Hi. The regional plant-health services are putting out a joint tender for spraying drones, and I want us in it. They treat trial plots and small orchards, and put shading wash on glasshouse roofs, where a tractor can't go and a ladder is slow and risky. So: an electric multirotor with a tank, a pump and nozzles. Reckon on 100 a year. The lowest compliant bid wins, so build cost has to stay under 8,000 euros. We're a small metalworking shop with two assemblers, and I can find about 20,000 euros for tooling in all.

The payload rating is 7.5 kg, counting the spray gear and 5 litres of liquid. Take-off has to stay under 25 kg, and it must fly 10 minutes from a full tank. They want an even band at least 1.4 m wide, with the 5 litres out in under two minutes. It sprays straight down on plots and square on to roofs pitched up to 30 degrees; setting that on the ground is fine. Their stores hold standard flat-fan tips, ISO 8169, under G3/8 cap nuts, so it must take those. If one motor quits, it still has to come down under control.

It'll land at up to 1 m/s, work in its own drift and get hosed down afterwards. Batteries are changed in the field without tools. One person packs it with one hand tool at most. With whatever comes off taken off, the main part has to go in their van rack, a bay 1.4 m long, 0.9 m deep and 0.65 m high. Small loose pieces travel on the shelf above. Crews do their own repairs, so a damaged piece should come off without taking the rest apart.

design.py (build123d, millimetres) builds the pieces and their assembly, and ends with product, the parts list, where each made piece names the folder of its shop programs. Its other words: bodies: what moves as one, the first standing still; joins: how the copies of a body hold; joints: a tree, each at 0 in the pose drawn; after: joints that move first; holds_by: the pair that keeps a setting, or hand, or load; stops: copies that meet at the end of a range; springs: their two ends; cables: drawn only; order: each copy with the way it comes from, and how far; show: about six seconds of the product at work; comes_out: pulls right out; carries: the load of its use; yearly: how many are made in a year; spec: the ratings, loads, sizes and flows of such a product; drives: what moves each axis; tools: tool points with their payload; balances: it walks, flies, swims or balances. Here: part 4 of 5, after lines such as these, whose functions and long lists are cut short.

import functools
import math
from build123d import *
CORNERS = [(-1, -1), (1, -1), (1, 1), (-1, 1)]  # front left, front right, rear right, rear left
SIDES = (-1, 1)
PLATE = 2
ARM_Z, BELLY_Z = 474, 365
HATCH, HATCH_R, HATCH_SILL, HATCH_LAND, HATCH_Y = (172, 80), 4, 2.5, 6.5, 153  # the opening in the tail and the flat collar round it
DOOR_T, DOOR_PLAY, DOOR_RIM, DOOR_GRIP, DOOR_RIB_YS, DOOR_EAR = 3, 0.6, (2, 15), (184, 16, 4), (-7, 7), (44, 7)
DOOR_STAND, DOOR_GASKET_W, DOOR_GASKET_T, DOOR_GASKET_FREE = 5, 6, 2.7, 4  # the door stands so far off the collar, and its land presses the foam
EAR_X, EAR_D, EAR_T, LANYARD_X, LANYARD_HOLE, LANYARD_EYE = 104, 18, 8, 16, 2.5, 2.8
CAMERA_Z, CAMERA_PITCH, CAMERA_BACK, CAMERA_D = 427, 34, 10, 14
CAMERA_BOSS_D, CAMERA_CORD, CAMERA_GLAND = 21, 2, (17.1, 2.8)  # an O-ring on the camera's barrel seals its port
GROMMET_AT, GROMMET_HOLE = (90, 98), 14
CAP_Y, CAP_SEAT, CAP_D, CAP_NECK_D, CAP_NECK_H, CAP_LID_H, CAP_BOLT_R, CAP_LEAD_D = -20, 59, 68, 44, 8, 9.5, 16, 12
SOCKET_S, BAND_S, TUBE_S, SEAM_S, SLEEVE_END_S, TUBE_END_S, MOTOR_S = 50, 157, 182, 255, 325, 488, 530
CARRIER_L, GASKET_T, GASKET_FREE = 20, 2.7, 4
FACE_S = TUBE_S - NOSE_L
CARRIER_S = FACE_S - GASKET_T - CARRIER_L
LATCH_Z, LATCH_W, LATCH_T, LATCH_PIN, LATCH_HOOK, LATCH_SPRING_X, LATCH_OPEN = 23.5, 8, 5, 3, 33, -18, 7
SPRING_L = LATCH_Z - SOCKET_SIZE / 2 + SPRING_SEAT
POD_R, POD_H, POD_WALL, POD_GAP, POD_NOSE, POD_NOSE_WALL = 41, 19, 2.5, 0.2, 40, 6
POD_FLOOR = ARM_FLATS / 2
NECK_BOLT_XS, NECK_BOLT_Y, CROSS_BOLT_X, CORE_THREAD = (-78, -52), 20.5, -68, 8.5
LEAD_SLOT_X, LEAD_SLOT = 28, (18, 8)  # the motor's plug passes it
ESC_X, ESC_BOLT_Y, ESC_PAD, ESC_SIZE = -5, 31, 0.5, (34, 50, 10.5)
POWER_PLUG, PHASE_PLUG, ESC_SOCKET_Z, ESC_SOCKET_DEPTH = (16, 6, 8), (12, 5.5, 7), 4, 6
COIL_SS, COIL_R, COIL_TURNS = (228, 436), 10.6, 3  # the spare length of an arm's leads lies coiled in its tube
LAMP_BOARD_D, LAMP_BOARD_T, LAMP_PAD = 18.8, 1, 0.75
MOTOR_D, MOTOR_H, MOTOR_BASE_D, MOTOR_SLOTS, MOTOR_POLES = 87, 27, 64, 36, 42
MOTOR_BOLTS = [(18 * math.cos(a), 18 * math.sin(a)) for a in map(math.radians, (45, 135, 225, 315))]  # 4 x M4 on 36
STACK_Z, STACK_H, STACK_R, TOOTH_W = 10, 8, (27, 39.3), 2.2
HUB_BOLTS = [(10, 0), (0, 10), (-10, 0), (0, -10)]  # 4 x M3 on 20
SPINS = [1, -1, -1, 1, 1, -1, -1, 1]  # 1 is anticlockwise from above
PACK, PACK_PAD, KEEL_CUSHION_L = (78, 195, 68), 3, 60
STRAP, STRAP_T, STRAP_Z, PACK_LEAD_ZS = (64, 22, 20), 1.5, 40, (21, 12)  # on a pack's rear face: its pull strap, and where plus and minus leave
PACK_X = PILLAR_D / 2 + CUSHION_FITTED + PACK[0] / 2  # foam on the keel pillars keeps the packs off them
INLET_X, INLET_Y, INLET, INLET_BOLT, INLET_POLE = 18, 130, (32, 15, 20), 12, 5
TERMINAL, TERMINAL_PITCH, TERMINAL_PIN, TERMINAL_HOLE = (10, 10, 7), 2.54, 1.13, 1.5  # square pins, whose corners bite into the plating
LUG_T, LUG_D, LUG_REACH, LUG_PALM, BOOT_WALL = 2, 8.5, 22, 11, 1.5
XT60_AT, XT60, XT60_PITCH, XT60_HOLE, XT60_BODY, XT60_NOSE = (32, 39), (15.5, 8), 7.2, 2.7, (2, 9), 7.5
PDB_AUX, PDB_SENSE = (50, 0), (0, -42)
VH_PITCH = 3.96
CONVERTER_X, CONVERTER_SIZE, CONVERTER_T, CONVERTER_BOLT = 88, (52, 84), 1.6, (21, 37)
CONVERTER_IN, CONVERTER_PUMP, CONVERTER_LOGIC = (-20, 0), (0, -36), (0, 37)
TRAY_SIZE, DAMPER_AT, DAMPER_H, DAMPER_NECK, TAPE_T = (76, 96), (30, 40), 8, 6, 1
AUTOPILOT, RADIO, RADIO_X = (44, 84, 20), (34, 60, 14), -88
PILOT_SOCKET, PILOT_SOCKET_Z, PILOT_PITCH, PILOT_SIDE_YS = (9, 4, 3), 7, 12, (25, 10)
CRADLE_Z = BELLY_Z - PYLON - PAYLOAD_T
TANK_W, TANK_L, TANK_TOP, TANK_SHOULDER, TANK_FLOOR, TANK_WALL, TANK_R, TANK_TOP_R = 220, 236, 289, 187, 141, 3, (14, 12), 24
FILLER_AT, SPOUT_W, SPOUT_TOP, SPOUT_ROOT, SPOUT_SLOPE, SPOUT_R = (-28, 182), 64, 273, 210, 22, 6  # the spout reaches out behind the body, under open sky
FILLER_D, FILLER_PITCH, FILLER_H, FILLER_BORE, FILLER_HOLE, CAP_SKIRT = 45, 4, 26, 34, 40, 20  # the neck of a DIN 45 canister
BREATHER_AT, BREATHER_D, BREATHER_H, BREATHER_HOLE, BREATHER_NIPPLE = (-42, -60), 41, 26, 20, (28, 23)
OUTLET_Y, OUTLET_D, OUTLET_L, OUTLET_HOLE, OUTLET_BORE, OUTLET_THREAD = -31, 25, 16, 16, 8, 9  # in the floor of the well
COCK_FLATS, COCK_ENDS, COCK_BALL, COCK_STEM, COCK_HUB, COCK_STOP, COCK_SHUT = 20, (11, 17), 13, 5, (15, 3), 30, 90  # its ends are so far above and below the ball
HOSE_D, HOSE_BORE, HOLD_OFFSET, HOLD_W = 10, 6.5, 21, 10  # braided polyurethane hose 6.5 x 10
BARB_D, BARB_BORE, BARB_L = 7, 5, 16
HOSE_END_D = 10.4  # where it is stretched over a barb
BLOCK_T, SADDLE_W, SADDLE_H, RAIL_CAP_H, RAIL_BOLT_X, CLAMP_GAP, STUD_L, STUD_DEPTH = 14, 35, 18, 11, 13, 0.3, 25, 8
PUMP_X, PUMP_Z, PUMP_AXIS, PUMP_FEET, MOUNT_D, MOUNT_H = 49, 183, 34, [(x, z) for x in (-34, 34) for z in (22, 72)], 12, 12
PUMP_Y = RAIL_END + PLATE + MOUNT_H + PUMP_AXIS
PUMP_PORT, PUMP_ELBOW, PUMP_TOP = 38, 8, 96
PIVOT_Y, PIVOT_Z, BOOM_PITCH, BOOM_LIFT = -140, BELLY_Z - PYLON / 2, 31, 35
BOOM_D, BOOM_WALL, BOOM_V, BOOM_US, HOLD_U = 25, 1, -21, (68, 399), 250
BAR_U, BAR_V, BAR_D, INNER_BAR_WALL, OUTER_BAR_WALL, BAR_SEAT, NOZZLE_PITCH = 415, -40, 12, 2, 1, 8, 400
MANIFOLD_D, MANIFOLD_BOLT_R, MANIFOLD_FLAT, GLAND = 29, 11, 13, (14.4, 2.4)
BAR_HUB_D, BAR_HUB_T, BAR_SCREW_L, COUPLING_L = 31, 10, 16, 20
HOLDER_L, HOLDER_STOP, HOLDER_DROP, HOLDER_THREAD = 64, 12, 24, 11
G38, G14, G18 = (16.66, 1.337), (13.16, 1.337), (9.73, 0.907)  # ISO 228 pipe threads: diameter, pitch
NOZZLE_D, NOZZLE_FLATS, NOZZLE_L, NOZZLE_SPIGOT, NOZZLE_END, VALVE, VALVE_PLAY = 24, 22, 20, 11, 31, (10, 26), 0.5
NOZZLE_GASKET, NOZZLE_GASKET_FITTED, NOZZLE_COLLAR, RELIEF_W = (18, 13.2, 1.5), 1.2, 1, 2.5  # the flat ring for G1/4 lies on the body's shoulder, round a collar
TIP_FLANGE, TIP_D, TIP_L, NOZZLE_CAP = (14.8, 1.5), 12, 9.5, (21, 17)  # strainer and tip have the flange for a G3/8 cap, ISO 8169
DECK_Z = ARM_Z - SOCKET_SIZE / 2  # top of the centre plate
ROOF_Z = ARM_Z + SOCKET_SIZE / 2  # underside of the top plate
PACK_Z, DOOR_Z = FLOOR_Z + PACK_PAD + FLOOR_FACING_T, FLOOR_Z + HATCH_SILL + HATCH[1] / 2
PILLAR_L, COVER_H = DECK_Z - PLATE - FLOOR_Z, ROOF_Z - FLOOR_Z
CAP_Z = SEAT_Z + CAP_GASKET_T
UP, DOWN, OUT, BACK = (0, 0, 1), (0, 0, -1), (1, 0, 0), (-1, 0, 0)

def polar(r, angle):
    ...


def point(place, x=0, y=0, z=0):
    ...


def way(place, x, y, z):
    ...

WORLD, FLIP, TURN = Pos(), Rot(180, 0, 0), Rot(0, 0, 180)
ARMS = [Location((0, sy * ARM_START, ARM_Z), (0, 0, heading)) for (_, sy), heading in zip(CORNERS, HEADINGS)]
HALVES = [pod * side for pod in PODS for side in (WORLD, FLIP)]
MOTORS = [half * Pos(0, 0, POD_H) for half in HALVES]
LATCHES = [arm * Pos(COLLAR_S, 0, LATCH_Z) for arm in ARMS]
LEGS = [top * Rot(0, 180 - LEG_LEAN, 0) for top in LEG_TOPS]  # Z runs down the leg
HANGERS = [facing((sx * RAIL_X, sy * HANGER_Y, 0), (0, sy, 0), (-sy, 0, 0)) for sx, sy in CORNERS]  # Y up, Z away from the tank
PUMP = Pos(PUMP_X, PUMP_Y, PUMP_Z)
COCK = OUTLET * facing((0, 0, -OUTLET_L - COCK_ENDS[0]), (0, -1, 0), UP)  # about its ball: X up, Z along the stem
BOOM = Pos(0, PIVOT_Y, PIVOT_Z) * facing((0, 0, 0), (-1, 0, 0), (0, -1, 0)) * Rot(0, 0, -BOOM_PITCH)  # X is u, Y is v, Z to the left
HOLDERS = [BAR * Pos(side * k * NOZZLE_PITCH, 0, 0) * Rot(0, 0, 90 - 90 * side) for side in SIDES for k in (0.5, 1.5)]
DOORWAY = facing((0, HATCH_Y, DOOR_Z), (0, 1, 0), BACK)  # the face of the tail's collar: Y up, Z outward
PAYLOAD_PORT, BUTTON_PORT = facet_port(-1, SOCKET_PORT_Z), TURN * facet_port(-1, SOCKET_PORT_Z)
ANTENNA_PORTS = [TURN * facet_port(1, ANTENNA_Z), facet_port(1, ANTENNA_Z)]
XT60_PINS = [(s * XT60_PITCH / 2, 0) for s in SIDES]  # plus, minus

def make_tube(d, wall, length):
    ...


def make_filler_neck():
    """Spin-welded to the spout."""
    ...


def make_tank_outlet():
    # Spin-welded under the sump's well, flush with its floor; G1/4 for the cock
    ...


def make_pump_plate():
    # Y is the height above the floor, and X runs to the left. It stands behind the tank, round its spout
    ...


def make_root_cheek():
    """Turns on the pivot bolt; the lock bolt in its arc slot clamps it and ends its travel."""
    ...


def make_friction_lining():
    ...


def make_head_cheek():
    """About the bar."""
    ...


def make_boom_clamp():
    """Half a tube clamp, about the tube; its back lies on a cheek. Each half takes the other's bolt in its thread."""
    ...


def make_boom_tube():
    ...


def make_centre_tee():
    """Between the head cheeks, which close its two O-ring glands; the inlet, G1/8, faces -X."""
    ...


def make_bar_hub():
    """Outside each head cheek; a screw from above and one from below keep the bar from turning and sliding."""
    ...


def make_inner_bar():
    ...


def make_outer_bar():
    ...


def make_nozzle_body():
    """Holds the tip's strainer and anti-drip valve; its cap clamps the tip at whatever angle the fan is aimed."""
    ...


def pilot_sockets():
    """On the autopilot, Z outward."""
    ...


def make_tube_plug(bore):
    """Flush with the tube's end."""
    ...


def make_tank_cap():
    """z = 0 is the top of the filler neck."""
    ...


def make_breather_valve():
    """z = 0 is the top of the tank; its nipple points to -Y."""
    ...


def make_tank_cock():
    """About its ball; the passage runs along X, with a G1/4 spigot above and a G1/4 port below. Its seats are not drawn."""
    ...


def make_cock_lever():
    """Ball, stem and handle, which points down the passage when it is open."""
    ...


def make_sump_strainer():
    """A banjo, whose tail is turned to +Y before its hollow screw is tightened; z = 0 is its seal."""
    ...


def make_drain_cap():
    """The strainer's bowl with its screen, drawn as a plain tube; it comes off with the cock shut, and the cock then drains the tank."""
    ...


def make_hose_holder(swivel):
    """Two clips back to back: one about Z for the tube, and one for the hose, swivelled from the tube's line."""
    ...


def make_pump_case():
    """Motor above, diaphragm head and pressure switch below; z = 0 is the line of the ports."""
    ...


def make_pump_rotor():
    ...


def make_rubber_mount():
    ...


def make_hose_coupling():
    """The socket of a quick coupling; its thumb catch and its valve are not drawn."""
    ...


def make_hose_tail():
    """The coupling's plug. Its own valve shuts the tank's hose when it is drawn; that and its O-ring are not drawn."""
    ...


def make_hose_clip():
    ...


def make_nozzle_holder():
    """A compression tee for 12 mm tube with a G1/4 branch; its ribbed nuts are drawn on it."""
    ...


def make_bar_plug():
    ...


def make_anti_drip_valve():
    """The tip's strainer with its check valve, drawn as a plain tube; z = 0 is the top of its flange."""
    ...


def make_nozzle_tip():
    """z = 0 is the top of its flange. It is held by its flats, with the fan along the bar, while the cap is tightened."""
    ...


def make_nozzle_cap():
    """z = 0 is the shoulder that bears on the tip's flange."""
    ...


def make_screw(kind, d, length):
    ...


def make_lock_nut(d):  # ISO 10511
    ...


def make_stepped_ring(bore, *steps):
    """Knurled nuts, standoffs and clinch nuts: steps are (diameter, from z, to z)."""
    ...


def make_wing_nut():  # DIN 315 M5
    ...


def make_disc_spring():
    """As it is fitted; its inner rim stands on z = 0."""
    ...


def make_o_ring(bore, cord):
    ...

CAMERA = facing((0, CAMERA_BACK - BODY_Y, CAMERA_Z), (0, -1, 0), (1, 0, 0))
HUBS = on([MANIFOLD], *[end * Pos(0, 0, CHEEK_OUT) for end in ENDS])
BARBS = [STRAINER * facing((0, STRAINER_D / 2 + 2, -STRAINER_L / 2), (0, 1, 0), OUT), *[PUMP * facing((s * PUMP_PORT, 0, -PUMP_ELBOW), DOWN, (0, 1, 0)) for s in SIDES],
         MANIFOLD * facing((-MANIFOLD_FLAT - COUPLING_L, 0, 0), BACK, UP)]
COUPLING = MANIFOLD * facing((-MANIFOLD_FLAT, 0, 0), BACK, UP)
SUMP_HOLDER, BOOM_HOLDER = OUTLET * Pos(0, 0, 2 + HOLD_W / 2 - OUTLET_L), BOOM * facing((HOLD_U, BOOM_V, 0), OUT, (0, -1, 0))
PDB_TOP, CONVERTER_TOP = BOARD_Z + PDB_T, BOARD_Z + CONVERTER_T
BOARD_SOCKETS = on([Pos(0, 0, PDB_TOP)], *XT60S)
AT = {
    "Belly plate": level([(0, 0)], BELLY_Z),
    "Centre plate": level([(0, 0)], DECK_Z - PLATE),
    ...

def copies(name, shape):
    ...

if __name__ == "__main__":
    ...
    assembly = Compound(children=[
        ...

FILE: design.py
        *copies("Filler neck", make_filler_neck()),  # Filler neck
        *copies("Tank cap", make_tank_cap()),  # Tank cap
        *copies("Breather valve", make_breather_valve()),  # Breather valve
        *copies("Tank outlet", make_tank_outlet()),  # Tank outlet
        *copies("Sump hose holder", make_hose_holder(90)),  # Sump hose holder
        *copies("Tank cock", make_tank_cock()),  # Tank cock
        *copies("Cock lever", make_cock_lever()),  # Cock lever
        *copies("Sump strainer", make_sump_strainer()),  # Sump strainer
        *copies("Drain cap", make_drain_cap()),  # Drain cap
        *copies("Pump plate", make_pump_plate()),  # Pump plate
        *copies("Pump plate screw", make_screw("button", 3, 8)),  # Pump plate screw
        *copies("Pump mount", make_rubber_mount()),  # Pump mount
        *copies("Pump screw", make_screw("button", 4, 6)),  # Pump screw
        *copies("Pump case", make_pump_case()),  # Pump case
        *copies("Pump rotor", make_pump_rotor()),  # Pump rotor
        *copies("Friction lining", make_friction_lining()),  # Friction lining
        *copies("Pivot bolt", make_screw("cap", 5, 60)),  # Pivot bolt
        *copies("Pivot washer", make_stepped_ring(5.3, (10, 0, 1))),  # Pivot washer
        *copies("Disc spring", make_disc_spring()),  # Disc spring
        *copies("Pivot nut", make_lock_nut(5)),  # Pivot nut
        *copies("Wing nut", make_wing_nut()),  # Wing nut
        *copies("Root cheek", make_root_cheek()),  # Root cheek
        *copies("Head cheek", make_head_cheek()),  # Head cheek
        *copies("Boom clamp", make_boom_clamp()),  # Boom clamp
        *copies("Bright boom clamp", make_boom_clamp()),  # Bright boom clamp
        *copies("Clamp bolt", make_screw("cap", 3, 25)),  # Clamp bolt
        *copies("Cheek screw", make_screw("cap", 3, 8)),  # Cheek screw
        *copies("Boom tube", make_boom_tube()),  # Boom tube
        *copies("Boom plug", make_tube_plug(BOOM_D - 2 * BOOM_WALL)),  # Boom plug
        *copies("Centre tee", make_centre_tee()),  # Centre tee
        *copies("Hose coupling", make_hose_coupling()),  # Hose coupling
        *copies("Hose tail", make_hose_tail()),  # Hose tail
        *copies("Boom hose holder", make_hose_holder(0)),  # Boom hose holder
        *copies("Bar seal", make_o_ring(BAR_D, 1.5)),  # Bar seal
        *copies("Bar hub", make_bar_hub()),  # Bar hub
        *copies("Hub screw", make_screw("button", 3, 20)),  # Hub screw
        *copies("Bar set screw", make_screw("cap", 4, BAR_SCREW_L)),  # Bar set screw
        *copies("Inner bar", make_inner_bar()),  # Inner bar
        *copies("Outer bar", make_outer_bar()),  # Outer bar
        *copies("Hose end", make_tube(HOSE_END_D, (HOSE_END_D - HOSE_BORE) / 2, BARB_L)),  # Hose end
        *copies("Hose clip", make_hose_clip()),  # Hose clip
        *copies("Nozzle holder", make_nozzle_holder()),  # Nozzle holder
        *copies("Bar plug", make_bar_plug()),  # Bar plug
        *copies("Nozzle body", make_nozzle_body()),  # Nozzle body
        *copies("Anti-drip valve", make_anti_drip_valve()),  # Anti-drip valve
        *copies("Nozzle gasket", make_tube(NOZZLE_GASKET[0], (NOZZLE_GASKET[0] - NOZZLE_GASKET[1]) / 2, NOZZLE_GASKET[2])),  # Nozzle gasket
        *copies("Nozzle tip", make_nozzle_tip()),  # Nozzle tip
        *copies("Nozzle cap", make_nozzle_cap()),  # Nozzle cap
    ])


# ---------------------------------------------------------------- product
def named(name, *numbers):
    return [f"{name}-{n}" for n in numbers or range(1, len(AT[name]) + 1)]


def share(parts, k, *names):
    """The k-th of so many equal shares of each piece's copies."""
    return [copy for name in names for n in [len(AT[name]) // parts] for copy in named(name)[k * n:(k + 1) * n]]


def every(*names):
    return share(1, 0, *names)


def put(names, side=(0, 0, 1), travel=40):
    """Steps that bring each copy in from that side of its own."""
    ways = {}
    for copy in names:
        name, _, n = copy.rpartition("-")
        ways.setdefault(tuple(v + 0.0 for v in way(AT[name][int(n) - 1], *side)), []).append(copy)
    return [{"put": batch, "from": list(direction), "travel": travel} for direction, batch in ways.items()]


def fit(*names, side=(0, 0, 1), travel=40):
    return [step for name in names for step in put(every(name), side, travel)]


def aside(name, first, steps, direction, travel):
    return [{"group": name, "steps": [{"put": [first]}, *steps]}, {"put": ["@" + name], "from": list(direction), "travel": travel}]


def pairs(a, b, how):
    """Joins each copy of a to its share of b."""
    return [[x, y, how] for k, x in enumerate(every(a)) for y in share(len(AT[a]), k, b)]


def thread(male, d, pitch, start, end):
    return {"male": male, "d": d, "pitch": pitch, "from": list(start), "to": list(end)}


def made(folder, material, finish, **more):
    return {"folder": folder, "material": material, "finish": finish, **more}


def bought(name, finish, material, grams, **more):
    return {"bought": name, "finish": finish, "material": material, "grams": grams, **more}


def screw(name, finish="blackened steel"):
    return {"bought": name, "finish": finish, "material": "stainless steel 304"}


def lead(d, finish, body, corners, place=WORLD, loose=False):
    """A cable through corners, each rounded to three diameters, or as widely as it can be if it hangs loose; a corner may name another body as its fourth item."""
    spots = [Vector(*point(place, *c[:3])) for c in corners]
    bodies = [c[3] if len(c) > 3 else body for c in corners]
    heads = [(b - a).normalized() for a, b in zip(spots, spots[1:])]
    through = [(bodies[0], spots[0], heads[0])]
    for owner, last, spot, ahead, before, after in zip(bodies[1:], spots, spots[1:], spots[2:], heads, heads[1:]):
        reach = max(3.1 * d * math.tan(math.radians(before.get_angle(after)) / 2), 0.48 * min((spot - last).length, (ahead - spot).length) if loose else d)
        through += [(owner, spot - before * reach, before), (owner, spot + after * reach, after)]
    through.append((bodies[-1], spots[-1], heads[-1]))
    return {"d": d, "finish": finish, "through": [[b, [round(v, 2) for v in p], [round(v, 4) for v in h]] for b, p, h in through]}


ARM_NAMES = ["front left", "front right", "rear right", "rear left"]
ARM_BODIES = [f"{name} arm" for name in ARM_NAMES]
LATCH_BODIES = [f"{name} latch" for name in ARM_NAMES]
ROTOR_BODIES = [f"{name} {tier} rotor" for name in ARM_NAMES for tier in ("upper", "lower")]
PROP_COPIES = [f"Propeller {'CCW' if spin > 0 else 'CW'}-{SPINS[:i + 1].count(spin)}" for i, spin in enumerate(SPINS)]
MOTOR_PARTS = ("Motor stator", "Motor winding", "Motor bearing", "Motor bell", "Motor magnets")
ALU, BLACK, MATT, BRIGHT = "aluminium 6061-T6", "#2a2b2a anodised", "#1f2021 plastic", "aluminium"
PROFILE, TUBE_GREY = "aluminium 6063-T6", "#3a3835 anodised"
MOTOR = "brushless outrunner motor 87 x 27, 150 rpm/V, 36N42P, 44.4 V, 25 A, with rubber-sealed bearings"
PUMP_UNIT = "diaphragm pump with its motor 24 V 60 W, 4.8 bar, 3 L/min, with pressure switch"
COCK_UNIT = "mini ball valve G1/4, male and female, 10 bar, with its seals"
STRAINER_UNIT = "banjo strainer G1/4 for 6.5 mm hose, 30 mesh, with its seals and drain cap"
COUPLING_UNIT = "quick coupling with a shut-off in each half, G1/8 with sealing coat to 6.5 mm hose, 10 bar"
POLES = ("red rubber", "black rubber")
WIRE, HOSE = "black rubber", "#33322e rubber hose"
RADIO_Z = DECK_Z + TAPE_T + RADIO[2] / 2


def arm_steps(k):
    """One arm, built on the bench and pushed into its socket."""
    own = lambda *names: share(4, k, *names)
    steps = put(own("Arm sleeve"), BACK, 160) + put(own("Plug carrier"), BACK) + put(own("Arm plug"), BACK) + put(own("Arm core"))
    for i in (2 * k, 2 * k + 1):
        half = lambda *names: share(8, i, *names)
        inside = put(half("Lead bush"), DOWN) + [{"put": half(*MOTOR_PARTS), "from": way(HALVES[i], *UP), "travel": 40}]
        for name in ("Motor screw", "Thermal pad", "Speed controller", "Phase plug", "Controller screw", "Power plug"):  # the loose controller takes the motor's short lead
            inside += put(half(name), travel=ESC_SOCKET_DEPTH + 1 if name.endswith("plug") else 40)
        steps += aside(f"pod half {i + 1}", half("Pod half")[0], inside, way(HALVES[i], *UP), 50)
    for name in ("Cross screw", "Neck screw", "Lamp board", "Lamp lens", "Lamp bezel", "Bezel screw"):
        steps += put(own(name), travel=50)
    return aside(ARM_BODIES[k], own("Arm tube")[0], steps, way(ARMS[k], *OUT), 100)


def socket_steps(k):
    own = lambda *names: share(4, k, *names)
    carrier = put(own("Receptacle carrier")) + put(own("Coding pin")) + put(own("Arm gasket"))
    steps = aside(f"receptacle {k + 1}", own("Arm receptacle")[0], carrier, way(ARMS[k], *OUT), 120) + put(own("Socket dowel"))
    steps += put(own("Socket band"), OUT, 110) + put(own("Band screw")) + put(own("Clamp collar"), OUT) + put(own("Key screw", "Collar screw"))
    return aside(f"socket {k + 1}", own("Arm socket")[0], steps, UP, 50)


def gear_steps():
    steps = []
    for side, legs in ((1, (1, 4)), (2, (2, 3))):
        frame = [{"put": [f"Leg tee-{n}"], "from": [0, CORNERS[n - 1][1], 0], "travel": 240} for n in legs] + put(named("Leg", *legs), DOWN) + put(named("Skid core", *legs))
        steps += aside(f"skid {side}", f"Skid-{side}", frame, way(LEGS[legs[0] - 1], *UP), 50)
    steps += fit("Black leg knob", "Red leg knob")
    for end, tees in ((1, (1, 2)), (2, (3, 4))):
        steps += aside(f"cross tube {end}", f"Cross tube-{end}", put(named("Cross tee", *tees), DOWN), (0, SIDES[end - 1], 0), 100)
    return steps + fit("Tee bolt", "Tee nut", "Foot")


def cradle_steps():
    steps = []
    for side, ends in ((1, (1, 4)), (2, (2, 3))):
        frame = put([f"Rail cushion-{side}"], travel=250)
        for n in ends:
            screws = share(4, n - 1, "Hanger screw")
            hanger = put([f"Hanger block-{n}", f"Rail saddle-{n}"]) + put(screws) + put([f"Cradle stud-{n}"])
            frame += aside(f"hanger {n}", f"Hanger-{n}", hanger, way(HANGERS[n - 1], *UP), 30)
        steps += aside(f"cradle side {side}", f"Rail-{side}", frame, DOWN, 40)
    steps += [{"put": [f"{name}-{n + 1}"], "path": [[0, 0, 18], [0, sy * 50, 0]]} for name in ("Cradle washer", "Cradle nut") for n, (_, sy) in enumerate(CORNERS)]
    fittings = fit("Filler neck", "Tank cap", "Breather valve") + fit("Tank outlet", "Sump hose holder", side=DOWN)
    fittings += [{"put": every(*unit), "from": list(DOWN), "travel": 40} for unit in (("Tank cock", "Cock lever"), ("Sump strainer", "Drain cap"))]
    steps += aside("tank", "Tank-1", fittings, DOWN, 170)
    steps += [{"put": named("Rail", 3, 4), "from": list(DOWN), "travel": 40}] + fit("Rail cap", side=(0, -1, 0)) + fit("Rail screw", "Rail plug")
    pump = fit("Pump mount") + put(named("Pump screw", 1, 2, 3, 4)) + [{"put": every("Pump case", "Pump rotor"), "from": [0, 1, 0], "travel": 40}] + put(named("Pump screw", 5, 6, 7, 8))
    return steps + aside("pump", "Pump plate-1", pump, (0, 1, 0), 40) + fit("Pump plate screw")


def boom_steps():
    steps = fit("Boom plug") + fit("Boom hose holder", travel=170) + fit("Boom clamp", "Bright boom clamp", side=OUT) + fit("Clamp bolt") + put(["Root cheek-1", "Head cheek-1"])
    steps += aside("centre tee", "Centre tee-1", [{"put": every("Hose coupling", "Hose tail"), "from": way(COUPLING, *UP), "travel": 40}] + fit("Bar seal"), way(BOOM, *DOWN), 60)
    steps += put(["Root cheek-2", "Head cheek-2"], DOWN) + fit("Cheek screw")
    steps += [step for k, hub in enumerate(HUBS) for step in aside(f"hub {k + 1}", f"Bar hub-{k + 1}", put(share(2, k, "Bar set screw")), way(hub, *UP), 40)]
    steps += fit("Hub screw", "Inner bar", travel=60)
    for n in range(1, 5):
        nozzle = [step for copy in share(4, n - 1, "Anti-drip valve", "Nozzle tip", "Nozzle cap") for step in put([copy], DOWN)] + put([f"Nozzle gasket-{n}"]) + put([f"Nozzle holder-{n}"])
        steps += aside(f"nozzle {n}", f"Nozzle body-{n}", nozzle, way(HOLDERS[n - 1], *OUT), 40)
        steps += put([f"Outer bar-{(n + 1) // 2}" if n % 2 else f"Bar plug-{n // 2}"])
    steps = put(["Friction lining-1"]) + put(["Friction lining-2"], DOWN) + aside("boom", "Boom tube-1", steps, (0, -1, 0), 90) + fit("Pivot washer", "Pivot bolt", travel=70)
    return steps + put(named("Disc spring", 1, 3)) + put(named("Disc spring", 2, 4), DOWN) + fit("Pivot nut", "Wing nut")


def order():
    steps = [{"put": ["Belly plate-1"]}] + fit("Clinch nut") + fit("Leg socket", side=DOWN) + fit("Leg socket screw")
    steps += put(named("Pillar", *range(1, 9))) + fit("Pillar foot screw")
    steps += aside("pylon", "Pylon-1", fit("Crush sleeve", "Pylon plug", travel=50), DOWN, 40) + fit("Payload plate", side=DOWN)
    steps += put(named("Pillar", 9, 10, 11)) + fit("Pylon screw", travel=60) + fit("Pillar cushion", travel=PILLAR_L) + fit("Battery stop", "Stop pad", "Battery pad", "Floor facing")
    steps += [step for k in range(2) for step in aside(f"guide {k + 1}", f"Battery guide-{k + 1}", put(share(2, k, "Guide pad"), travel=20) + put(share(2, k, "Guide facing"), travel=20), UP, 40)]
    steps += fit("Bay screw")
    deck = fit("Board standoff", side=DOWN) + fit("Grommet", "Battery inlet", "Inlet screw") + [step for k in range(4) for step in socket_steps(k)]
    steps += aside("deck", "Centre plate-1", deck + put(share(2, 0, "Socket screw")), UP, 40)
    steps += fit("Pillar head screw", "Roof dowel") + aside("power board", "Distribution board-1", fit("Power terminal", "Board socket"), UP, 40)
    steps += fit("Converter board", "Board screw", "Cable lug", "Terminal screw", "Terminal boot") + fit("Lead plug", side=(0, 1, 0), travel=12) + put(["Mounting tape-1"]) + fit("Radio", "Deck spacer")
    roof = fit("Canopy standoff", side=DOWN) + fit("Peg nut", "Rim gasket", "Damper", "Autopilot tray") + put(["Mounting tape-2"]) + fit("Autopilot")
    steps += aside("roof", "Top plate-1", roof, UP, 40) + put(share(2, 1, "Socket screw")) + fit("Deck screw", travel=50)
    steps += aside("nose", "Nose cover-1", aside("camera", "Camera-1", fit("Camera seal"), way(CAMERA, *DOWN), 40) + fit("Camera screw"), (0, -1, 0), 60)
    steps += aside("tail", "Tail cover-1", fit("Fastener receptacle", side=DOWN, travel=12) + fit("Door gasket"), (0, 1, 0), 60)
    for n, fitting, nut in ((1, "Safety button-1", "Panel nut-2"), (2, "Payload socket-1", "Panel nut-1")):
        fittings = put([fitting, f"Antenna jack-{n}"]) + put([nut, f"Jack nut-{n}"], travel=15)
        steps += aside(f"side {n}", f"Side cover-{n}", fittings, (SIDES[n - 1], 0, 0), 60)
    steps += fit("Cover screw", "Cover peg", "Antenna", travel=15) + [{"put": every("Cover sealant"), "in_place": "poured"}]
    steps += aside("canopy", "Canopy-1", fit("Cap gasket", "Cap foot", "Cap screw", "Satellite receiver", "Cap lid"), UP, 60) + fit("Canopy washer", "Canopy screw")
    steps += cradle_steps() + gear_steps() + boom_steps() + fit("Hose end", "Hose clip", travel=20) + fit("Payload plug", travel=15)
    steps += [step for k in range(4) for step in arm_steps(k)] + fit("Latch spring", "Latch", "Latch pin")
    steps += fit("Battery", side=(0, 1, 0), travel=260) + [{"put": every("Battery plug"), "path": [[0, 0, -17], [0, 40, 0]]}]
    steps += fit("Battery door", travel=70)
    steps += [{"put": [copy], "turn": {"at": point(place), "axis": way(place, *UP), "angle": 90}, "from": way(place, *UP), "travel": 30} for copy, place in zip(every("Door fastener"), AT["Door fastener"])]
    steps += fit("Propeller adapter")
    steps += [{"put": PROP_COPIES[tier::2], "from": list(side), "travel": 20} for tier, side in enumerate((UP, DOWN))]
    return steps + fit("Propeller plate", "Propeller screw")


def pilot(socket, out=-PILOT_SOCKET[2]):
    """The floor of one of the autopilot's sockets, or a point so far before its mouth."""
    return point(AT["Autopilot"][0] * pilot_sockets()[socket], z=out)


def coiled(d, finish, k, contact, angle, lane, ends):
    """A lead from an arm's plug: it winds along the tube's wall from that angle, passes the core in its lane, and goes on to its ends."""
    (first, last), front, corners = COIL_SS, FACE_S + CARRIER_L, 4 * COIL_TURNS
    coil = [(first + (last - first) * n / corners, *polar(COIL_R * (math.sqrt(2) if 0 < n < corners else 1.1), angle + 90 * n)) for n in range(corners + 1)]
    return lead(d, finish, ARM_BODIES[k], [(front, *contact), (front + 10, *contact), *coil, (MOTOR_S + CROSS_BOLT_X - 8, *lane), *ends], ARMS[k], loose=True)


def arm_leads(k):
    """From the boards to the arm's receptacle, and from its plug to the controllers, motors and lamp."""
    (sx, sy), arm, body = CORNERS[k], ARMS[k], ARM_BODIES[k]
    back, front = CARRIER_S, FACE_S + CARRIER_L
    power, phase, z = MOTOR_S + ESC_X - ESC_SIZE[0] / 2 - POWER_PLUG[2], ESC_X + ESC_SIZE[0] / 2 + PHASE_PLUG[2], POD_FLOOR - ESC_PAD - ESC_SOCKET_Z
    leads = [lead(5, colour, "frame", [point(BOARD_SOCKETS[k], x, XT60_BODY[1] + 2 * XT60_NOSE, XT60[1] / 2), point(arm, SOCKET_S - 10, w, -3), point(arm, back, w)])
             for colour, (x, _), w in zip(POLES, XT60_PINS, (6.5, -6.5))]
    leads.append(lead(3, WIRE, "frame", [pilot(f"arm {k}"), pilot(f"arm {k}", 20), (sx * 14, sy * 76, ARM_Z + 11),
                                         point(arm, SOCKET_S - 4, 0, 8), point(arm, back - 30, 0, 8), point(arm, back, 0, 2)]))
    for h, half in zip((1, -1), HALVES[2 * k:]):
        leads += [coiled(3.8, colour, k, (p * 7, 2 * h), h * (90 - p * 22.5), (p * 5.3, h * z), [(power, p * 5.3, h * z)]) for colour, p in zip(POLES, (1, -1))]
        leads.append(coiled(1.6, "white plastic", k, (2.4 * h, h), 112.5 - 90 * h, (6 * h, 4 * h), [(TUBE_END_S - 18, 6 * h, 4 * h), (power - 16, 0, 6 * h), (power - 6, 0, h * z), (power, 0, h * z)]))
        leads += [lead(2.4, WIRE, body, [(phase, y, z), (LEAD_SLOT_X, y, z), (LEAD_SLOT_X + 1.5, y, POD_H + STACK_Z - 2.5)], half) for y in (-3.4, 0, 3.4)]
    for colour, p in zip(POLES, (1, -1)):  # the lamp's pair ends in a plug on the back of its board
        leads.append(coiled(1.2, colour, k, (2.4 * p, -p), 67.5 - 90 * p, (6 * p, -p), [(TUBE_END_S - 12, 6 * p, -p), (MOTOR_S, p * LAMP_PAD, 0), (MOTOR_S + POD_NOSE, p * LAMP_PAD, 0)]))
    return leads

def body_leads():
    gx, gy = GROMMET_AT
    inside = lambda port, depth, y=0: point(port, 0, y, -depth)
    inner, outer, top, arch = INLET_X - INLET_POLE, INLET_X + INLET_POLE, DECK_Z + INLET[2], PDB_TOP + 24
    leads = [lead(3, "#2456a6 rubber", "frame", [(-inner, INLET_Y, top), (-inner, INLET_Y, top + 10), (outer, INLET_Y, top + 10), (outer, INLET_Y, top)])]
    for s in SIDES:  # each pack's pair crosses to the far inlet, one behind the other, so that it has length to bend as its plug is drawn
        y = INLET_Y - s * 5
        leads += [lead(8, colour, "frame", [(s * PACK_X, PACK[1] / 2, PACK_Z + z), (s * PACK_X, y, PACK_Z + z), (-s * x, y, PACK_Z + z), (-s * x, INLET_Y, DECK_Z - PLATE - 18)])
                  for colour, x, z in zip(POLES, (inner, outer), PACK_LEAD_ZS)]
    minus, plus = [lambda out=0, lug=lug: point(lug, 0, LUG_REACH + out, LUG_D / 2 - 0.5) for lug in AT["Cable lug"]]
    leads.append(lead(8, POLES[1], "frame", [(-outer, INLET_Y - INLET[1] / 2, top - 6), (-13, 98, top - 4), minus(30), minus()], loose=True))
    leads.append(lead(8, POLES[0], "frame", [(inner, INLET_Y - INLET[1] / 2, top - 6), (inner, INLET_Y - 22, top - 6), plus(16), plus()], loose=True))
    for colour, o in zip((POLES[0], POLES[1], POLES[0]), (VH_PITCH, 0, -VH_PITCH)):
        x0, x1 = PDB_AUX[0], CONVERTER_X + CONVERTER_IN[0]
        leads.append(lead(2.4, colour, "frame", [(x0, o, PDB_TOP), (x0, o, arch), (x1, o, arch), (x1, o, CONVERTER_TOP)]))
    for colour, o in zip(POLES, (VH_PITCH / 2, -VH_PITCH / 2)):
        y = CONVERTER_PUMP[1]
        leads.append(lead(2.4, colour, "frame", [(CONVERTER_X + o, y, CONVERTER_TOP), (CONVERTER_X + o, y, arch - 0.5), (gx + 0.6 * o, -gy - 2, ARM_Z + 2), (gx + 0.6 * o, -gy - 2, 420),
                                                 inside(PAYLOAD_PORT, 24, -0.6 * o), inside(PAYLOAD_PORT, 12, -0.6 * o)]))
    y = CONVERTER_LOGIC[1]
    left, right = ANTENNA_PORTS
    fin, sill = DOOR_STAND + DOOR_T + DOOR_GRIP[1] / 2, -HATCH[1] / 2 - HATCH_LAND - LANYARD_EYE
    return leads + [
        lead(3, WIRE, "frame", [(CONVERTER_X, y, CONVERTER_TOP), (CONVERTER_X, y, 485), pilot("converter", 36), pilot("converter")]),
        lead(3, WIRE, "frame", [(*PDB_SENSE, PDB_TOP), (*PDB_SENSE, 476), (0, -68, 487), pilot("power", 26), pilot("power")]),
        # The receiver's lead lies in a loop on the top plate, so that the canopy lifts off and stands aside before it is unplugged
        lead(3, WIRE, "frame", [pilot("receiver"), pilot("receiver", 18), (52, -40, 528), (66, -84, 497), (36, -122, 497), (-36, -122, 497), (-66, -84, 497), (-52, CAP_Y, 530),
                                (0, CAP_Y, 538), (0, CAP_Y, CAP_Z + CAP_NECK_H)], loose=True),
        lead(3, WIRE, "frame", [pilot("radio"), pilot("radio", 36), (RADIO_X, 20, 488), (RADIO_X, 20, RADIO_Z + RADIO[2] / 2)]),
        lead(2, WIRE, "frame", [(RADIO_X - 6, -RADIO[1] / 2, RADIO_Z), (-gx - 2, -gy, RADIO_Z + 4), (-gx - 2, -gy, 448), inside(left, 18), inside(left, 8)]),
        lead(2, WIRE, "frame", [(RADIO_X, RADIO[1] / 2, RADIO_Z), (RADIO_X, 58, ROOF_Z - 2.5), (80, 58, ROOF_Z - 2.5), (gx, gy, 475), (gx, gy, 448), inside(right, 18), inside(right, 8)]),
        lead(2.4, WIRE, "frame", [point(CAMERA, z=-16), point(CAMERA, z=-28), (2 - gx, -112, 433), (2 - gx, -gy, 445), (2 - gx, -gy, RADIO_Z + 6), (RADIO_X + 6, -RADIO[1] / 2, RADIO_Z)]),
        lead(2.4, WIRE, "frame", [inside(BUTTON_PORT, 12), inside(BUTTON_PORT, 24), (-gx, gy + 2, 420), (-gx, gy + 2, 479), (-66, 45, 487), pilot("button", 32), pilot("button")]),
        lead(9, "#33322e rubber", "frame", [point(PAYLOAD_PORT, -14, 0, 18), (136, -152, 310), (96, -166, 271), (26, -166, 281), (30, -100, 301), (22, 40, 296), (PUMP_X, 110, 309),
                                            (PUMP_X, PUMP_Y - 14, 309), point(PUMP, 0, -14, PUMP_TOP)], loose=True),
        # The door's lanyard; the stops crimped on its ends are not drawn
        lead(1.2, "stainless steel", "frame", [point(DOORWAY, x, y, z) for x, y, z in ((-LANYARD_X, DOOR_RIB_YS[0] + 4, fin), (-LANYARD_X, sill - 40, fin), (LANYARD_X, sill - 40, fin), (LANYARD_X, sill, fin), (LANYARD_X, sill, -2.3))], loose=True),
    ]


def hoses():
    """Suction, pressure and breather. The pressure hose is clipped under the sump and under the boom; the loop between them pays out as the boom lifts."""
    strainer, pump_in, pump_out, tee = [lambda out=0, barb=barb: point(barb, z=BARB_L + out) for barb in BARBS]
    sump = lambda y: point(SUMP_HOLDER, HOLD_OFFSET, y)
    boom = lambda u: (*point(BOOM_HOLDER, HOLD_OFFSET, 0, u), "boom")
    (x, y), (reach, z) = BREATHER_AT, BREATHER_NIPPLE
    return [
        lead(HOSE_D, HOSE, "frame", [strainer(), strainer(60), pump_in(40), pump_in()], loose=True),
        lead(HOSE_D, HOSE, "frame", [pump_out(), pump_out(36), sump(70), sump(-48), (84, -135, 101), (58, -208, 55), (0, -250, 85), boom(-42), boom(30), (*tee(24), "boom"), (*tee(), "boom")], loose=True),
        lead(7, "#55534c rubber hose", "frame", [(x, y - reach, TANK_TOP + z), (-38, -122, 310), (-28, -160, 282), (-90, -148, 282)], loose=True),
    ]


product = {
    "name": "Coaxial spray drone with belly tank",
    "yearly": 100,
    # Screws in tapped holes are set with medium threadlocker, those turned by hand have a locking patch; threads are drawn plain
    "pieces": {
        "Belly plate": made("belly_plate", ALU, BLACK),
        "Centre plate": made("centre_plate", ALU, BLACK),
        "Top plate": made("top_plate", ALU, BLACK),
        "Pillar": made("pillar", ALU, BLACK),
        "Pillar cushion": bought("closed-cell foam sleeve 8 x 14 x 60", "black foam", "foam", 1),
        "Pillar foot screw": screw("ISO4762 M4x16"),
        "Pillar head screw": screw("ISO7380 M4x10"),
        "Deck spacer": made("deck_spacer", ALU, BLACK),
        "Deck screw": screw("ISO4762 M4x45"),
        "Clinch nut": screw("CLINCH M4"),
        "Battery stop": made("battery_stop", "aluminium 5052-H32", BRIGHT),
        "Stop pad": made("stop_pad", "foam", "black foam"),
        "Battery pad": made("battery_pad", "foam", "black foam"),
        "Floor facing": made("floor_facing", "PET", "white plastic"),
        "Battery": bought("Li-ion polymer battery pack 22.2 V, 6S, 16000 mAh, with built-in 250 A 70 V fuse, protection board, thermistor and pull strap", "#27405e plastic", "PVC", 1950),
        "Battery guide": made("battery_guide", "aluminium 5052-H32", BRIGHT),
        "Guide pad": made("guide_pad", "foam", "black foam"),
        "Guide facing": made("guide_facing", "PET", "white plastic"),
        "Bay screw": screw("ISO7380 M4x6"),
        "Battery inlet": bought("panel connector, 2 poles, 60 V 250 A", "#e0b514 plastic", "PA6", 28),
        "Inlet screw": screw("TAPPING 2.9x9.5"),
        "Battery plug": bought("anti-spark plug, 2 poles, 60 V 250 A", "#e0b514 plastic", "PA6", 25),
        "Grommet": bought("rubber grommet 14 x 11", WIRE, "rubber", 1),
        "Board standoff": screw("STANDOFF M3x8", "stainless steel"),
        "Distribution board": made("distribution_board", "FR4", "black"),
        "Power terminal": bought("press-fit board terminal M5, 16 pins, 240 A", "tin", "brass C360", 5, threads=[thread(False, 5, 0.8, (0, 0, TERMINAL[2]), (0, 0, 0.5))]),
        "Cable lug": bought("tubular cable lug 16 mm2, M5", "tin", "copper", 6),
        "Terminal screw": screw("ISO4762 M5x8", "stainless steel"),
        "Terminal boot": bought("insulating boot for a 16 mm2 lug on an M5 terminal", WIRE, "silicone", 3),
        "Board socket": bought("XT60PW board socket, 2 poles, 60 A", "#e0b514 plastic", "PA6", 4),
        "Lead plug": bought("XT60 cable plug, 2 poles, 60 A", "#e0b514 plastic", "PA6", 4),
        "Converter board": made("converter_board", "FR4", "black"),
        "Board screw": screw("ISO7380 M3x6", "stainless steel"),
        "Mounting tape": bought("double-sided foam pad 34 x 70 x 1", "grey foam", "foam", 1),
        "Radio": bought("telemetry and video radio module 5 V 4 W", BRIGHT, "aluminium 6061-T6", 70),
        "Damper": bought("silicone damper ball 12 x 8", "#3a78c8 rubber", "silicone", 1),
        "Autopilot tray": made("autopilot_tray", ALU, BLACK),
        "Autopilot": bought("flight controller module 5 V 3 W, a cased board with two power inputs, two inertial sensors, barometer and compass", "#d9731c plastic", "ABS", 75),
        "Nose cover": made("nose_cover", "PA12", MATT),
        "Camera": bought("video camera module 5 V 1 W", MATT, "ABS", 20),
        "Camera seal": {"bought": f"ORING {CAMERA_D}x{CAMERA_CORD}", "material": "rubber EPDM"},
        "Camera screw": screw("TAPPING 2.9x9.5"),
        "Side cover": made("side_cover", "PA12", MATT),
        "Tail cover": made("tail_cover", "PA12", MATT),
        "Cover screw": screw("TAPPING 2.9x9.5"),
        "Peg nut": screw("CLINCH M3"),
        "Cover peg": screw("ISO7380 M3x10"),
        "Cover sealant": bought("non-setting butyl sealant, black", WIRE, "rubber", 4),
        "Door gasket": made("door_gasket", "foam", "black foam"),
        "Battery door": made("battery_door", "PA12", MATT),
        "Fastener receptacle": bought("knurled press-in receptacle with cam and detent, for a 5 mm quarter-turn stud", "stainless steel", "stainless steel 304", 5),
        "Door fastener": bought("captive quarter-turn stud 5 mm with wing head, in a knurled press-in spring cup", "blackened steel", "stainless steel 304", 10),
        "Payload socket": bought("panel socket M12, 2 poles, 24 V 10 A", "chrome", "brass C360", 12, threads=[thread(True, 12, 0.75, (0, 0, 0), (0, 0, -12))]),
        "Payload plug": bought("angled plug for the M12 panel socket, 2 poles, 10 A", "#e4e0d4 plastic", "PA6", 14),
        "Safety button": bought("sealed push button switch 12 mm, 5 V", "#b8261c plastic", "PA6", 8, threads=[thread(True, 12, 0.75, (0, 0, 0), (0, 0, -12))]),
        "Panel nut": bought("panel nut M12x0.75", "chrome", "brass C360", 2, threads=[thread(False, 12, 0.75, (0, 0, 0), (0, 0, 2.5))]),
        "Antenna jack": bought("SMA bulkhead jack", "brass", "brass C360", 4, threads=[thread(True, 6.3, 0.706, (0, 0, 0), (0, 0, -8)), thread(True, 6.3, 0.706, (0, 0, 2), (0, 0, 8))]),
        "Jack nut": bought("SMA panel nut 1/4-36", "brass", "brass C360", 0.5, threads=[thread(False, 6.3, 0.706, (0, 0, 0), (0, 0, 2.5))]),
        "Antenna": bought("angled whip antenna 2.4 GHz, SMA", MATT, "TPE", 7, threads=[thread(False, 6.3, 0.706, (0, 0, 2), (0, 0, 8))]),
        "Canopy standoff": screw("STANDOFF M4x20", "stainless steel"),
        "Rim gasket": made("rim_gasket", "foam", "black foam"),
        "Canopy": made("canopy", "ASA", "#2c2d2c plastic"),
        "Canopy washer": screw("ISO7089 M4"),
        "Canopy screw": screw("ISO4762 M4x8"),
        "Cap gasket": made("cap_gasket", "rubber EPDM", WIRE),
        "Cap foot": made("cap_foot", "PA12", MATT),
        "Cap screw": screw("TAPPING 2.9x9.5"),
        "Satellite receiver": bought("GNSS receiver module with compass, 5 V 0.5 W", "#c9bfa6 plastic", "ABS", 25),
        "Cap lid": made("cap_lid", "PA12", "#333432 plastic"),
        "Arm socket": made("arm_socket", PROFILE, TUBE_GREY),
        "Socket screw": screw("ISO7380 M3x10"),
        "Socket dowel": screw("ISO2338 3x6", "stainless steel"),
        "Roof dowel": screw("ISO2338 3x6", "stainless steel"),
        "Socket band": made("socket_band", "PA12", "#e6d818 plastic"),
        "Band screw": screw("TAPPING 2.9x9.5"),
        "Receptacle carrier": made("receptacle_carrier", "PA12", MATT),
        "Coding pin": screw("ISO2338 3x20", "stainless steel"),
        "Arm receptacle": bought("floating blind-mate receptacle, 2 x 60 A and 5 signal contacts", "#e0b514 plastic", "PA6", 10),
        "Arm gasket": made("arm_gasket", "foam", "black foam"),
        "Clamp collar": made("clamp_collar", ALU, BLACK),
        "Key screw": screw("ISO7380 M3x5"),
        "Collar screw": screw("ISO4762 M4x16"),
        "Latch": made("latch", ALU, "#6d6d6a anodised"),
        "Latch pin": screw("ISO2338 3x16", "stainless steel"),
        "Latch spring": made("latch_spring", "stainless steel 304", "stainless steel"),
        "Arm tube": made("arm_tube", PROFILE, TUBE_GREY),
        "Arm sleeve": made("arm_sleeve", PROFILE, BLACK),
        "Plug carrier": made("plug_carrier", "PA12", MATT),
        "Arm plug": bought("blind-mate plug, 2 x 60 A and 5 signal contacts", "#e0b514 plastic", "PA6", 10),
        "Pod half": made("pod_half", ALU, BLACK),
        "Neck screw": screw("ISO4762 M3x12"),
        "Arm core": made("arm_core", ALU, BRIGHT),
        "Cross screw": screw("ISO7380 M3x10"),
        "Lead bush": made("lead_bush", "PA12", MATT),
        "Thermal pad": made("thermal_pad", "silicone", "#7fa6c9 rubber"),
        "Speed controller": bought("speed controller for brushless motor, 12S 44.4 V 40 A, coated, with a 35 A input fuse and two keyed sockets", "#8c1c1c paint", "aluminium 6061-T6", 40),
        "Power plug": bought("keyed cable plug, 2 x 30 A and 2 signal contacts", "#e0b514 plastic", "PA6", 2),
        "Phase plug": bought("keyed cable plug, 3 x 30 A", "#e0b514 plastic", "PA6", 2),
        "Controller screw": screw("ISO7380 M3x6"),
        "Lamp board": made("lamp_board", "FR4", "white"),
        "Lamp lens": made("lamp_lens", "acrylic", "clear"),
        "Lamp bezel": made("lamp_bezel", ALU, BRIGHT),
        "Bezel screw": screw("ISO7380 M2.5x10"),
        "Motor stator": bought(MOTOR, BLACK, "aluminium 6061-T6", 88, threads=[thread(False, 4, 0.7, (x, y, 0), (x, y, 7)) for x, y in MOTOR_BOLTS]),
        "Motor winding": bought(MOTOR, "copper", "copper", 50),
        "Motor bearing": bought(MOTOR, "stainless steel", "bearing steel 100Cr6", 6),
        "Motor bell": bought(MOTOR, "#2e3026 paint", "aluminium 6061-T6", 65, threads=[thread(False, 3, 0.5, (x, y, MOTOR_H), (x, y, MOTOR_H - 6)) for x, y in HUB_BOLTS]),
        "Motor magnets": bought(MOTOR, "chrome", "mild steel S235", 25),
        "Motor screw": screw("ISO10642 M4x10"),
        "Propeller adapter": made("propeller_adapter", ALU, BLACK),
        "Propeller CCW": bought("carbon propeller 22 x 7.2 inch, anticlockwise", "#4d443c plastic", "PA6-GF30", 42),
        "Propeller CW": bought("carbon propeller 22 x 7.2 inch, clockwise", "#4d443c plastic", "PA6-GF30", 42),
        "Propeller plate": made("propeller_plate", ALU, BLACK),
        "Propeller screw": screw("ISO7380 M3x20"),
        "Leg socket": made("leg_socket", ALU, BLACK),
        "Leg socket screw": screw("ISO7380 M4x8"),
        "Leg": made("leg", ALU, TUBE_GREY),
        "Black leg knob": bought("wing screw M5x10 with locking patch, black", MATT, "PA6", 6, threads=[thread(True, 5, 0.8, (0, 0, 0), (0, 0, -10))]),
        "Red leg knob": bought("wing screw M5x10 with locking patch, red", "#a5321e plastic", "PA6", 6, threads=[thread(True, 5, 0.8, (0, 0, 0), (0, 0, -10))]),
        "Leg tee": made("leg_tee", "PA12", MATT),
        "Skid": made("skid", ALU, TUBE_GREY),
        "Cross tee": made("cross_tee", "PA12", MATT),
        "Cross tube": made("cross_tube", ALU, TUBE_GREY),
        "Skid core": made("skid_core", ALU, BRIGHT),
        "Tee bolt": screw("ISO7380 M3x30"),
        "Tee nut": screw("ISO10511 M3"),
        "Foot": bought("rubber skid foot for 20 mm tube, 60 Shore A, with an 18 mm sole", "#d8391a rubber", "rubber", 37),
        "Pylon": made("pylon", ALU, BLACK),
        "Crush sleeve": made("crush_sleeve", ALU, BRIGHT),
        "Pylon plug": bought("end plug for 40 x 40 tube", MATT, "HDPE", 6),
        "Pylon screw": screw("ISO4762 M4x55"),
        "Payload plate": made("payload_plate", ALU, BLACK),
        "Hanger": made("hanger", ALU, BLACK),
        "Hanger block": made("hanger_block", ALU, BLACK),
        "Rail saddle": made("rail_saddle", ALU, BLACK),
        "Rail cap": made("rail_cap", ALU, BLACK),
        "Hanger screw": screw("ISO7380 M3x8"),
        "Rail screw": screw("ISO4762 M3x16"),
        "Rail": made("rail", ALU, BLACK),
        "Rail cushion": bought("closed-cell foam sleeve 16 x 22 x 200", "black foam", "foam", 4),
        "Rail plug": bought("end plug for 16 x 1 tube", MATT, "LDPE", 0.6),
        "Cradle stud": screw(f"ROD M4x{STUD_L}"),
        "Cradle washer": screw("DIN137 M4"),  # a wave washer, drawn pressed flat
        "Cradle nut": screw("DIN466 M4"),
        "Tank": made("tank", "HDPE", "#dcd81c plastic"),
        "Filler neck": made("filler_neck", "HDPE", MATT, threads=[thread(True, FILLER_D, FILLER_PITCH, (0, 0, FILLER_H), (0, 0, 8))]),
        "Tank cap": bought("canister cap DIN 45 with liner", MATT, "PP", 12, threads=[thread(False, FILLER_D, FILLER_PITCH, (0, 0, -CAP_SKIRT), (0, 0, 0))]),
        "Breather valve": bought("weld-on tank breather, two-way, with a float that shuts it against spills", MATT, "HDPE", 16),
        "Tank outlet": made("tank_outlet", "HDPE", MATT, threads=[thread(False, *G14, (0, 0, -OUTLET_L), (0, 0, OUTLET_THREAD - OUTLET_L))]),
        "Sump hose holder": bought("double clip for 25 mm tube and 10 mm hose, crossed", MATT, "PA6", 2),
        "Tank cock": bought(COCK_UNIT, MATT, "PP", 12, threads=[thread(male, *G14, (x, 0, 0), (x + OUTLET_THREAD - male, 0, 0)) for male, x in ((True, COCK_ENDS[0]), (False, -COCK_ENDS[1]))]),
        "Cock lever": bought(COCK_UNIT, MATT, "PP", 4),
        "Sump strainer": bought(STRAINER_UNIT, MATT, "PP", 8, threads=[thread(True, *G14, (0, 0, 0), (0, 0, OUTLET_THREAD - 1))]),
        "Drain cap": bought(STRAINER_UNIT, MATT, "PP", 5),
        "Pump plate": made("pump_plate", ALU, BLACK),
        "Pump plate screw": screw("ISO7380 M3x8"),
        "Pump mount": bought("rubber mount 12 x 12, M4 both ends", WIRE, "rubber", 4, threads=[thread(False, 4, 0.7, (0, 0, 0), (0, 0, 5)), thread(False, 4, 0.7, (0, 0, MOUNT_H), (0, 0, MOUNT_H - 5))]),
        "Pump screw": screw("ISO7380 M4x6"),
        "Pump case": bought(PUMP_UNIT, MATT, "PP", 400),
        "Pump rotor": bought(PUMP_UNIT, "copper", "mild steel S235", 150),
        "Friction lining": made("friction_lining", "phenolic laminate", "#4a3320 plastic"),
        "Pivot bolt": screw("ISO4762 M5x60"),
        "Pivot washer": screw("ISO7089 M5"),
        "Disc spring": bought("disc spring 12 x 5.2 x 0.6, free height 0.95", "stainless steel", "stainless steel 304", 0.4),
        "Pivot nut": screw("ISO7040 M5"),
        "Wing nut": screw("DIN315 M5"),
        "Root cheek": made("root_cheek", ALU, BLACK),
        "Head cheek": made("head_cheek", ALU, BLACK),
        "Boom clamp": made("boom_clamp", ALU, BLACK),
        "Bright boom clamp": made("boom_clamp", ALU, BRIGHT),
        "Clamp bolt": screw("ISO4762 M3x25"),
        "Cheek screw": screw("ISO4762 M3x8"),
        "Boom tube": made("boom_tube", ALU, "#6a6662 anodised"),
        "Boom plug": bought("end plug for 25 x 1 tube", MATT, "LDPE", 1.2),
        "Centre tee": made("centre_tee", "acetal (POM)", MATT, threads=[thread(False, *G18, (-MANIFOLD_FLAT, 0, 0), (-5, 0, 0))]),
        "Hose coupling": bought(COUPLING_UNIT, "white plastic", "acetal (POM)", 6, threads=[thread(True, *G18, (0, 0, 0), (0, 0, -7))]),
        "Hose tail": bought(COUPLING_UNIT, "white plastic", "acetal (POM)", 2),
        "Boom hose holder": bought("double clip for 25 mm tube and 10 mm hose, side by side", MATT, "PA6", 2),
        "Bar seal": {"bought": "ORING 12x1.5", "material": "rubber EPDM"},
        "Bar hub": made("bar_hub", ALU, "#8a8a86 anodised"),
        "Hub screw": screw("ISO7380 M3x20"),
        "Bar set screw": screw(f"ISO4762 M4x{BAR_SCREW_L}"),
        "Inner bar": made("inner_bar", ALU, BRIGHT),
        "Outer bar": made("outer_bar", ALU, BRIGHT),
        "Hose end": bought("end of a braided polyurethane hose 6.5 x 10, 12 bar", HOSE, "TPU", 1),
        "Hose clip": bought("one-ear hose clip 11.3 mm", "stainless steel", "stainless steel 304", 1),
        "Nozzle holder": bought("compression tee 12 mm with G1/4 branch, with its nuts, ferrules and seals, 10 bar", MATT, "acetal (POM)", 22, threads=[thread(False, *G14, (0, 0, -HOLDER_DROP), (0, 0, HOLDER_THREAD - HOLDER_DROP))]),
        "Bar plug": bought("blanking plug for a 12 mm compression fitting", MATT, "acetal (POM)", 3),
        "Nozzle body": made("nozzle_body", "acetal (POM)", MATT, threads=[thread(True, *G14, (0, 0, NOZZLE_SPIGOT), (0, 0, NOZZLE_COLLAR + RELIEF_W)), thread(True, *G38, (0, 0, -NOZZLE_END), (0, 0, -NOZZLE_L - RELIEF_W))]),
        "Anti-drip valve": bought("tip strainer 50 mesh with its seal and a check valve that opens at 0.7 bar", "white plastic", "PP", 2),
        "Nozzle gasket": bought("flat ring gasket 18 x 13.2 x 1.5 for a G1/4 shoulder, EPDM", WIRE, "rubber EPDM", 0.3),
        "Nozzle tip": bought("flat-fan tip 110 degrees, size 02: 0.75 L/min at 2.7 bar", "#e8481c plastic", "acetal (POM)", 1),
        "Nozzle cap": bought("nozzle cap nut G3/8", "#e8481c plastic", "PA6", 3, threads=[thread(False, *G38, (0, 0, NOZZLE_CAP[1] - 4), (0, 0, 2))]),
    },
    "bodies": {
        "frame": ["Belly plate-1"],
        **{body: share(4, k, "Arm tube", "Arm sleeve", "Plug carrier", "Arm plug", "Pod half", "Neck screw", "Arm core", "Cross screw", "Lead bush", "Thermal pad", "Speed controller",
                       "Power plug", "Phase plug", "Controller screw", "Lamp board", "Lamp lens", "Lamp bezel", "Bezel screw", "Motor screw", *MOTOR_PARTS[:3]) for k, body in enumerate(ARM_BODIES)},
        **{body: share(4, k, "Latch") for k, body in enumerate(LATCH_BODIES)},
        **{body: [PROP_COPIES[i], *share(8, i, *MOTOR_PARTS[3:], "Propeller adapter", "Propeller plate", "Propeller screw")] for i, body in enumerate(ROTOR_BODIES)},
        "pump shaft": ["Pump rotor-1"],
        "tank cap": ["Tank cap-1"],
        "tank cock": ["Cock lever-1"],
        "boom": every("Root cheek", "Head cheek", "Boom clamp", "Bright boom clamp", "Clamp bolt", "Cheek screw", "Boom tube", "Boom plug", "Centre tee", "Hose coupling", "Hose tail",
                      "Boom hose holder", "Bar seal", "Bar hub", "Hub screw", "Bar set screw", "Inner bar", "Outer bar", "Nozzle holder", "Bar plug", "Nozzle body", "Anti-drip valve", "Nozzle gasket",
                      "Nozzle tip", "Nozzle cap") + ["Hose end-4", "Hose clip-4"],
    },
    "joins": [
        *pairs("Belly plate", "Clinch nut", "press"), *pairs("Centre plate", "Board standoff", "press"), *pairs("Top plate", "Canopy standoff", "press"), *pairs("Top plate", "Peg nut", "press"),
        *pairs("Belly plate", "Battery pad", "glue"), *pairs("Battery stop", "Stop pad", "glue"), *pairs("Battery guide", "Guide pad", "glue"),
        *pairs("Battery pad", "Floor facing", "glue"), *pairs("Guide pad", "Guide facing", "glue"),
        *[["Cover sealant-1", copy, "glue"] for copy in every("Nose cover", "Side cover", "Tail cover", "Belly plate", "Top plate")],
        *pairs("Tail cover", "Door gasket", "glue"), *pairs("Tail cover", "Fastener receptacle", "press"), *pairs("Battery door", "Door fastener", "press"),
        *[[pillar, cushion, "press"] for pillar, cushion in zip(named("Pillar", 9, 10, 11), every("Pillar cushion"))],
        *pairs("Centre plate", "Grommet", "snap"), *pairs("Top plate", "Damper", "snap"), *pairs("Autopilot tray", "Damper", "snap"),
        ["Centre plate-1", "Mounting tape-1", "glue"], ["Mounting tape-1", "Radio-1", "glue"], ["Autopilot tray-1", "Mounting tape-2", "glue"], ["Mounting tape-2", "Autopilot-1", "glue"],
        *pairs("Distribution board", "Power terminal", "press"), *pairs("Distribution board", "Board socket", "solder"), *pairs("Cable lug", "Terminal boot", "snap"),
        # These plugs come out by hand: sprung contacts hold those of the packs, the arms' leads and the controllers, a coupling nut the payload's
        *pairs("Battery inlet", "Battery plug", "press"), *pairs("Payload socket", "Payload plug", "press"), *pairs("Board socket", "Lead plug", "press"),
        *pairs("Speed controller", "Power plug", "press"), *pairs("Speed controller", "Phase plug", "press"),
        *pairs("Top plate", "Rim gasket", "glue"), *pairs("Canopy", "Cap gasket", "glue"), *pairs("Cap foot", "Satellite receiver", "glue"), *pairs("Cap foot", "Cap lid", "glue"),
        *[join for k, spin in enumerate(SPINS[::2]) for halves in [share(4, k, "Receptacle carrier")]
          for join in ([*halves, "glue"], [halves[spin < 0], f"Coding pin-{k + 1}", "glue"], [halves[spin < 0], f"Arm gasket-{k + 1}", "glue"])],
        ["Arm socket-1", "Roof dowel-1", "press"], ["Arm socket-3", "Roof dowel-2", "press"],
        *pairs("Arm socket", "Socket dowel", "press"), *pairs("Clamp collar", "Arm socket", "clamp"), *pairs("Clamp collar", "Latch pin", "press"),
        *pairs("Arm tube", "Arm sleeve", "glue"), *pairs("Arm tube", "Plug carrier", "glue"), *pairs("Plug carrier", "Arm plug", "glue"), *pairs("Arm tube", "Arm core", "glue"), *pairs("Arm tube", "Pod half", "clamp"),
        *pairs("Leg tee", "Leg", "glue"), *[[f"Skid-{1 + (sx > 0)}", f"{name}-{n + 1}", how] for n, (sx, _) in enumerate(CORNERS) for name, how in (("Leg tee", "glue"), ("Skid core", "glue"), ("Foot", "press"))],
        *pairs("Cross tube", "Cross tee", "glue"), *pairs("Pylon", "Crush sleeve", "glue"), *pairs("Pylon", "Pylon plug", "press"),
        *pairs("Tank", "Tank outlet", "weld"), *pairs("Tank", "Filler neck", "weld"), *pairs("Tank", "Breather valve", "weld"),
        *pairs("Hose coupling", "Hose tail", "press"), *pairs("Tank outlet", "Sump hose holder", "clamp"), *pairs("Boom tube", "Boom hose holder", "clamp"),
        *pairs("Rail", "Rail plug", "press"), *[[f"Rail-{n}", f"Rail cushion-{n}", "press"] for n in (1, 2)], *pairs("Boom tube", "Boom plug", "press"),
        *pairs("Pod half", "Lead bush", "glue"), *pairs("Lamp lens", "Lamp board", "glue"), *pairs("Lamp bezel", "Lamp lens", "glue"),
        # The hoses are among the cables; only their ends on the barbs are pieces
        *[[barbed, end, "press"] for barbed, end in zip(("Sump strainer-1", "Pump case-1", "Pump case-1", "Hose tail-1"), every("Hose end"))], *pairs("Hose end", "Hose clip", "crimp"),
        *pairs("Boom tube", "Boom clamp", "clamp"), *pairs("Boom tube", "Bright boom clamp", "clamp"),
        *[[f"Rail-{first + (sx > 0)}", f"{name}-{n + 1}", how] for n, (sx, _) in enumerate(CORNERS) for first, name, how in ((1, "Hanger block", "glue"), (3, "Rail cap", "clamp"))],
        # Each tee's nuts swage their ferrules onto the tubes, with the nozzle set plumb
        *[[f"{tube}-{n}", f"Nozzle holder-{2 * n - k}", "crimp"] for n in (1, 2) for tube, k in (("Inner bar", 1), ("Outer bar", 1), ("Outer bar", 0), ("Bar plug", 0))],
    ],
    "joints": [
        *[{"name": body, "type": "hinge", "on": "frame", "moves": body, "at": point(latch), "axis": way(latch, 0, -1, 0), "range": [0, LATCH_OPEN]} for body, latch in zip(LATCH_BODIES, LATCHES)],
        # In flight the collar clamps the arm and the latch is its second lock; the collar's screw is slackened before the arm is drawn
        *[{"name": body, "type": "slide", "on": "frame", "moves": body, "at": point(arm, SEAM_S), "axis": way(arm, *OUT), "range": [0, SEAM_S - FACE_S + 7], "comes_out": True,
           "after": {LATCH_BODIES[k]: LATCH_OPEN}, "holds_by": share(4, k, "Latch", "Arm sleeve")} for k, (body, arm) in enumerate(zip(ARM_BODIES, ARMS))],
        *[{"name": body, "type": "hinge", "on": ARM_BODIES[i // 2], "moves": body, "at": point(MOTORS[i], z=12), "axis": [0, 0, SPINS[i]]} for i, body in enumerate(ROTOR_BODIES)],
        {"name": "pump shaft", "type": "hinge", "on": "frame", "moves": "pump shaft", "at": point(PUMP, z=60), "axis": [0, 0, 1]},
        {"name": "tank cap", "type": "screw", "on": "frame", "moves": "tank cap", "at": [*FILLER_AT, SPOUT_TOP + FILLER_H], "axis": list(UP), "pitch": FILLER_PITCH,
         "range": [0, 360 * CAP_SKIRT / FILLER_PITCH], "comes_out": True},
        {"name": "tank cock", "type": "hinge", "on": "frame", "moves": "tank cock", "at": point(COCK), "axis": way(COCK, *UP), "range": [0, COCK_SHUT], "holds_by": ["Tank cock-1", "Cock lever-1"]},
        # Set by hand, on the ground: the wing nut in the arc slot is eased first and tightened after, and the disc springs keep the linings pressed
        {"name": "boom pitch", "type": "hinge", "on": "frame", "moves": "boom", "at": point(BOOM), "axis": [-1, 0, 0], "range": [0, BOOM_LIFT], "holds_by": ["Friction lining-1", "Root cheek-1"]},
    ],
    "stops": [
        *[{"joint": "boom pitch", "at": at, "between": ["Root cheek-1", "Pivot bolt-2"]} for at in (0, BOOM_LIFT)],
        {"joint": "tank cap", "at": 0, "between": ["Tank cap-1", "Filler neck-1"]},
        *[{"joint": "tank cock", "at": at, "between": ["Cock lever-1", "Tank cock-1"]} for at in (0, COCK_SHUT)],
        *[{"joint": body, "at": 0, "between": share(4, k, "Arm sleeve", "Arm socket")} for k, body in enumerate(ARM_BODIES)],
        *[{"joint": body, "at": LATCH_OPEN, "between": share(4, k, "Latch", "Clamp collar")} for k, body in enumerate(LATCH_BODIES)],
    ],
    "springs": [{"copy": f"Latch spring-{k + 1}", "from": ["frame", point(latch, LATCH_SPRING_X, 0, -SPRING_L)], "to": [LATCH_BODIES[k], point(latch, LATCH_SPRING_X)]} for k, latch in enumerate(LATCHES)],
    "drives": [
        *[{"joint": body, "by": share(8, i, "Motor stator", "Motor bell"), "rated": 1.0, "peak": 1.6, "speed": 6660 * 6, "brake": False} for i, body in enumerate(ROTOR_BODIES)],
        {"joint": "pump shaft", "by": ["Pump case-1", "Pump rotor-1"], "rated": 0.15, "peak": 0.3, "speed": 3000 * 6, "brake": False},
    ],
    "tools": [{"on": "Payload plate-1", "at": [0, 0, CRADLE_Z], "payload_kg": 7.5}],  # the rating takes in the spray kit that is drawn and its 5 kg of liquid
    "balances": True,
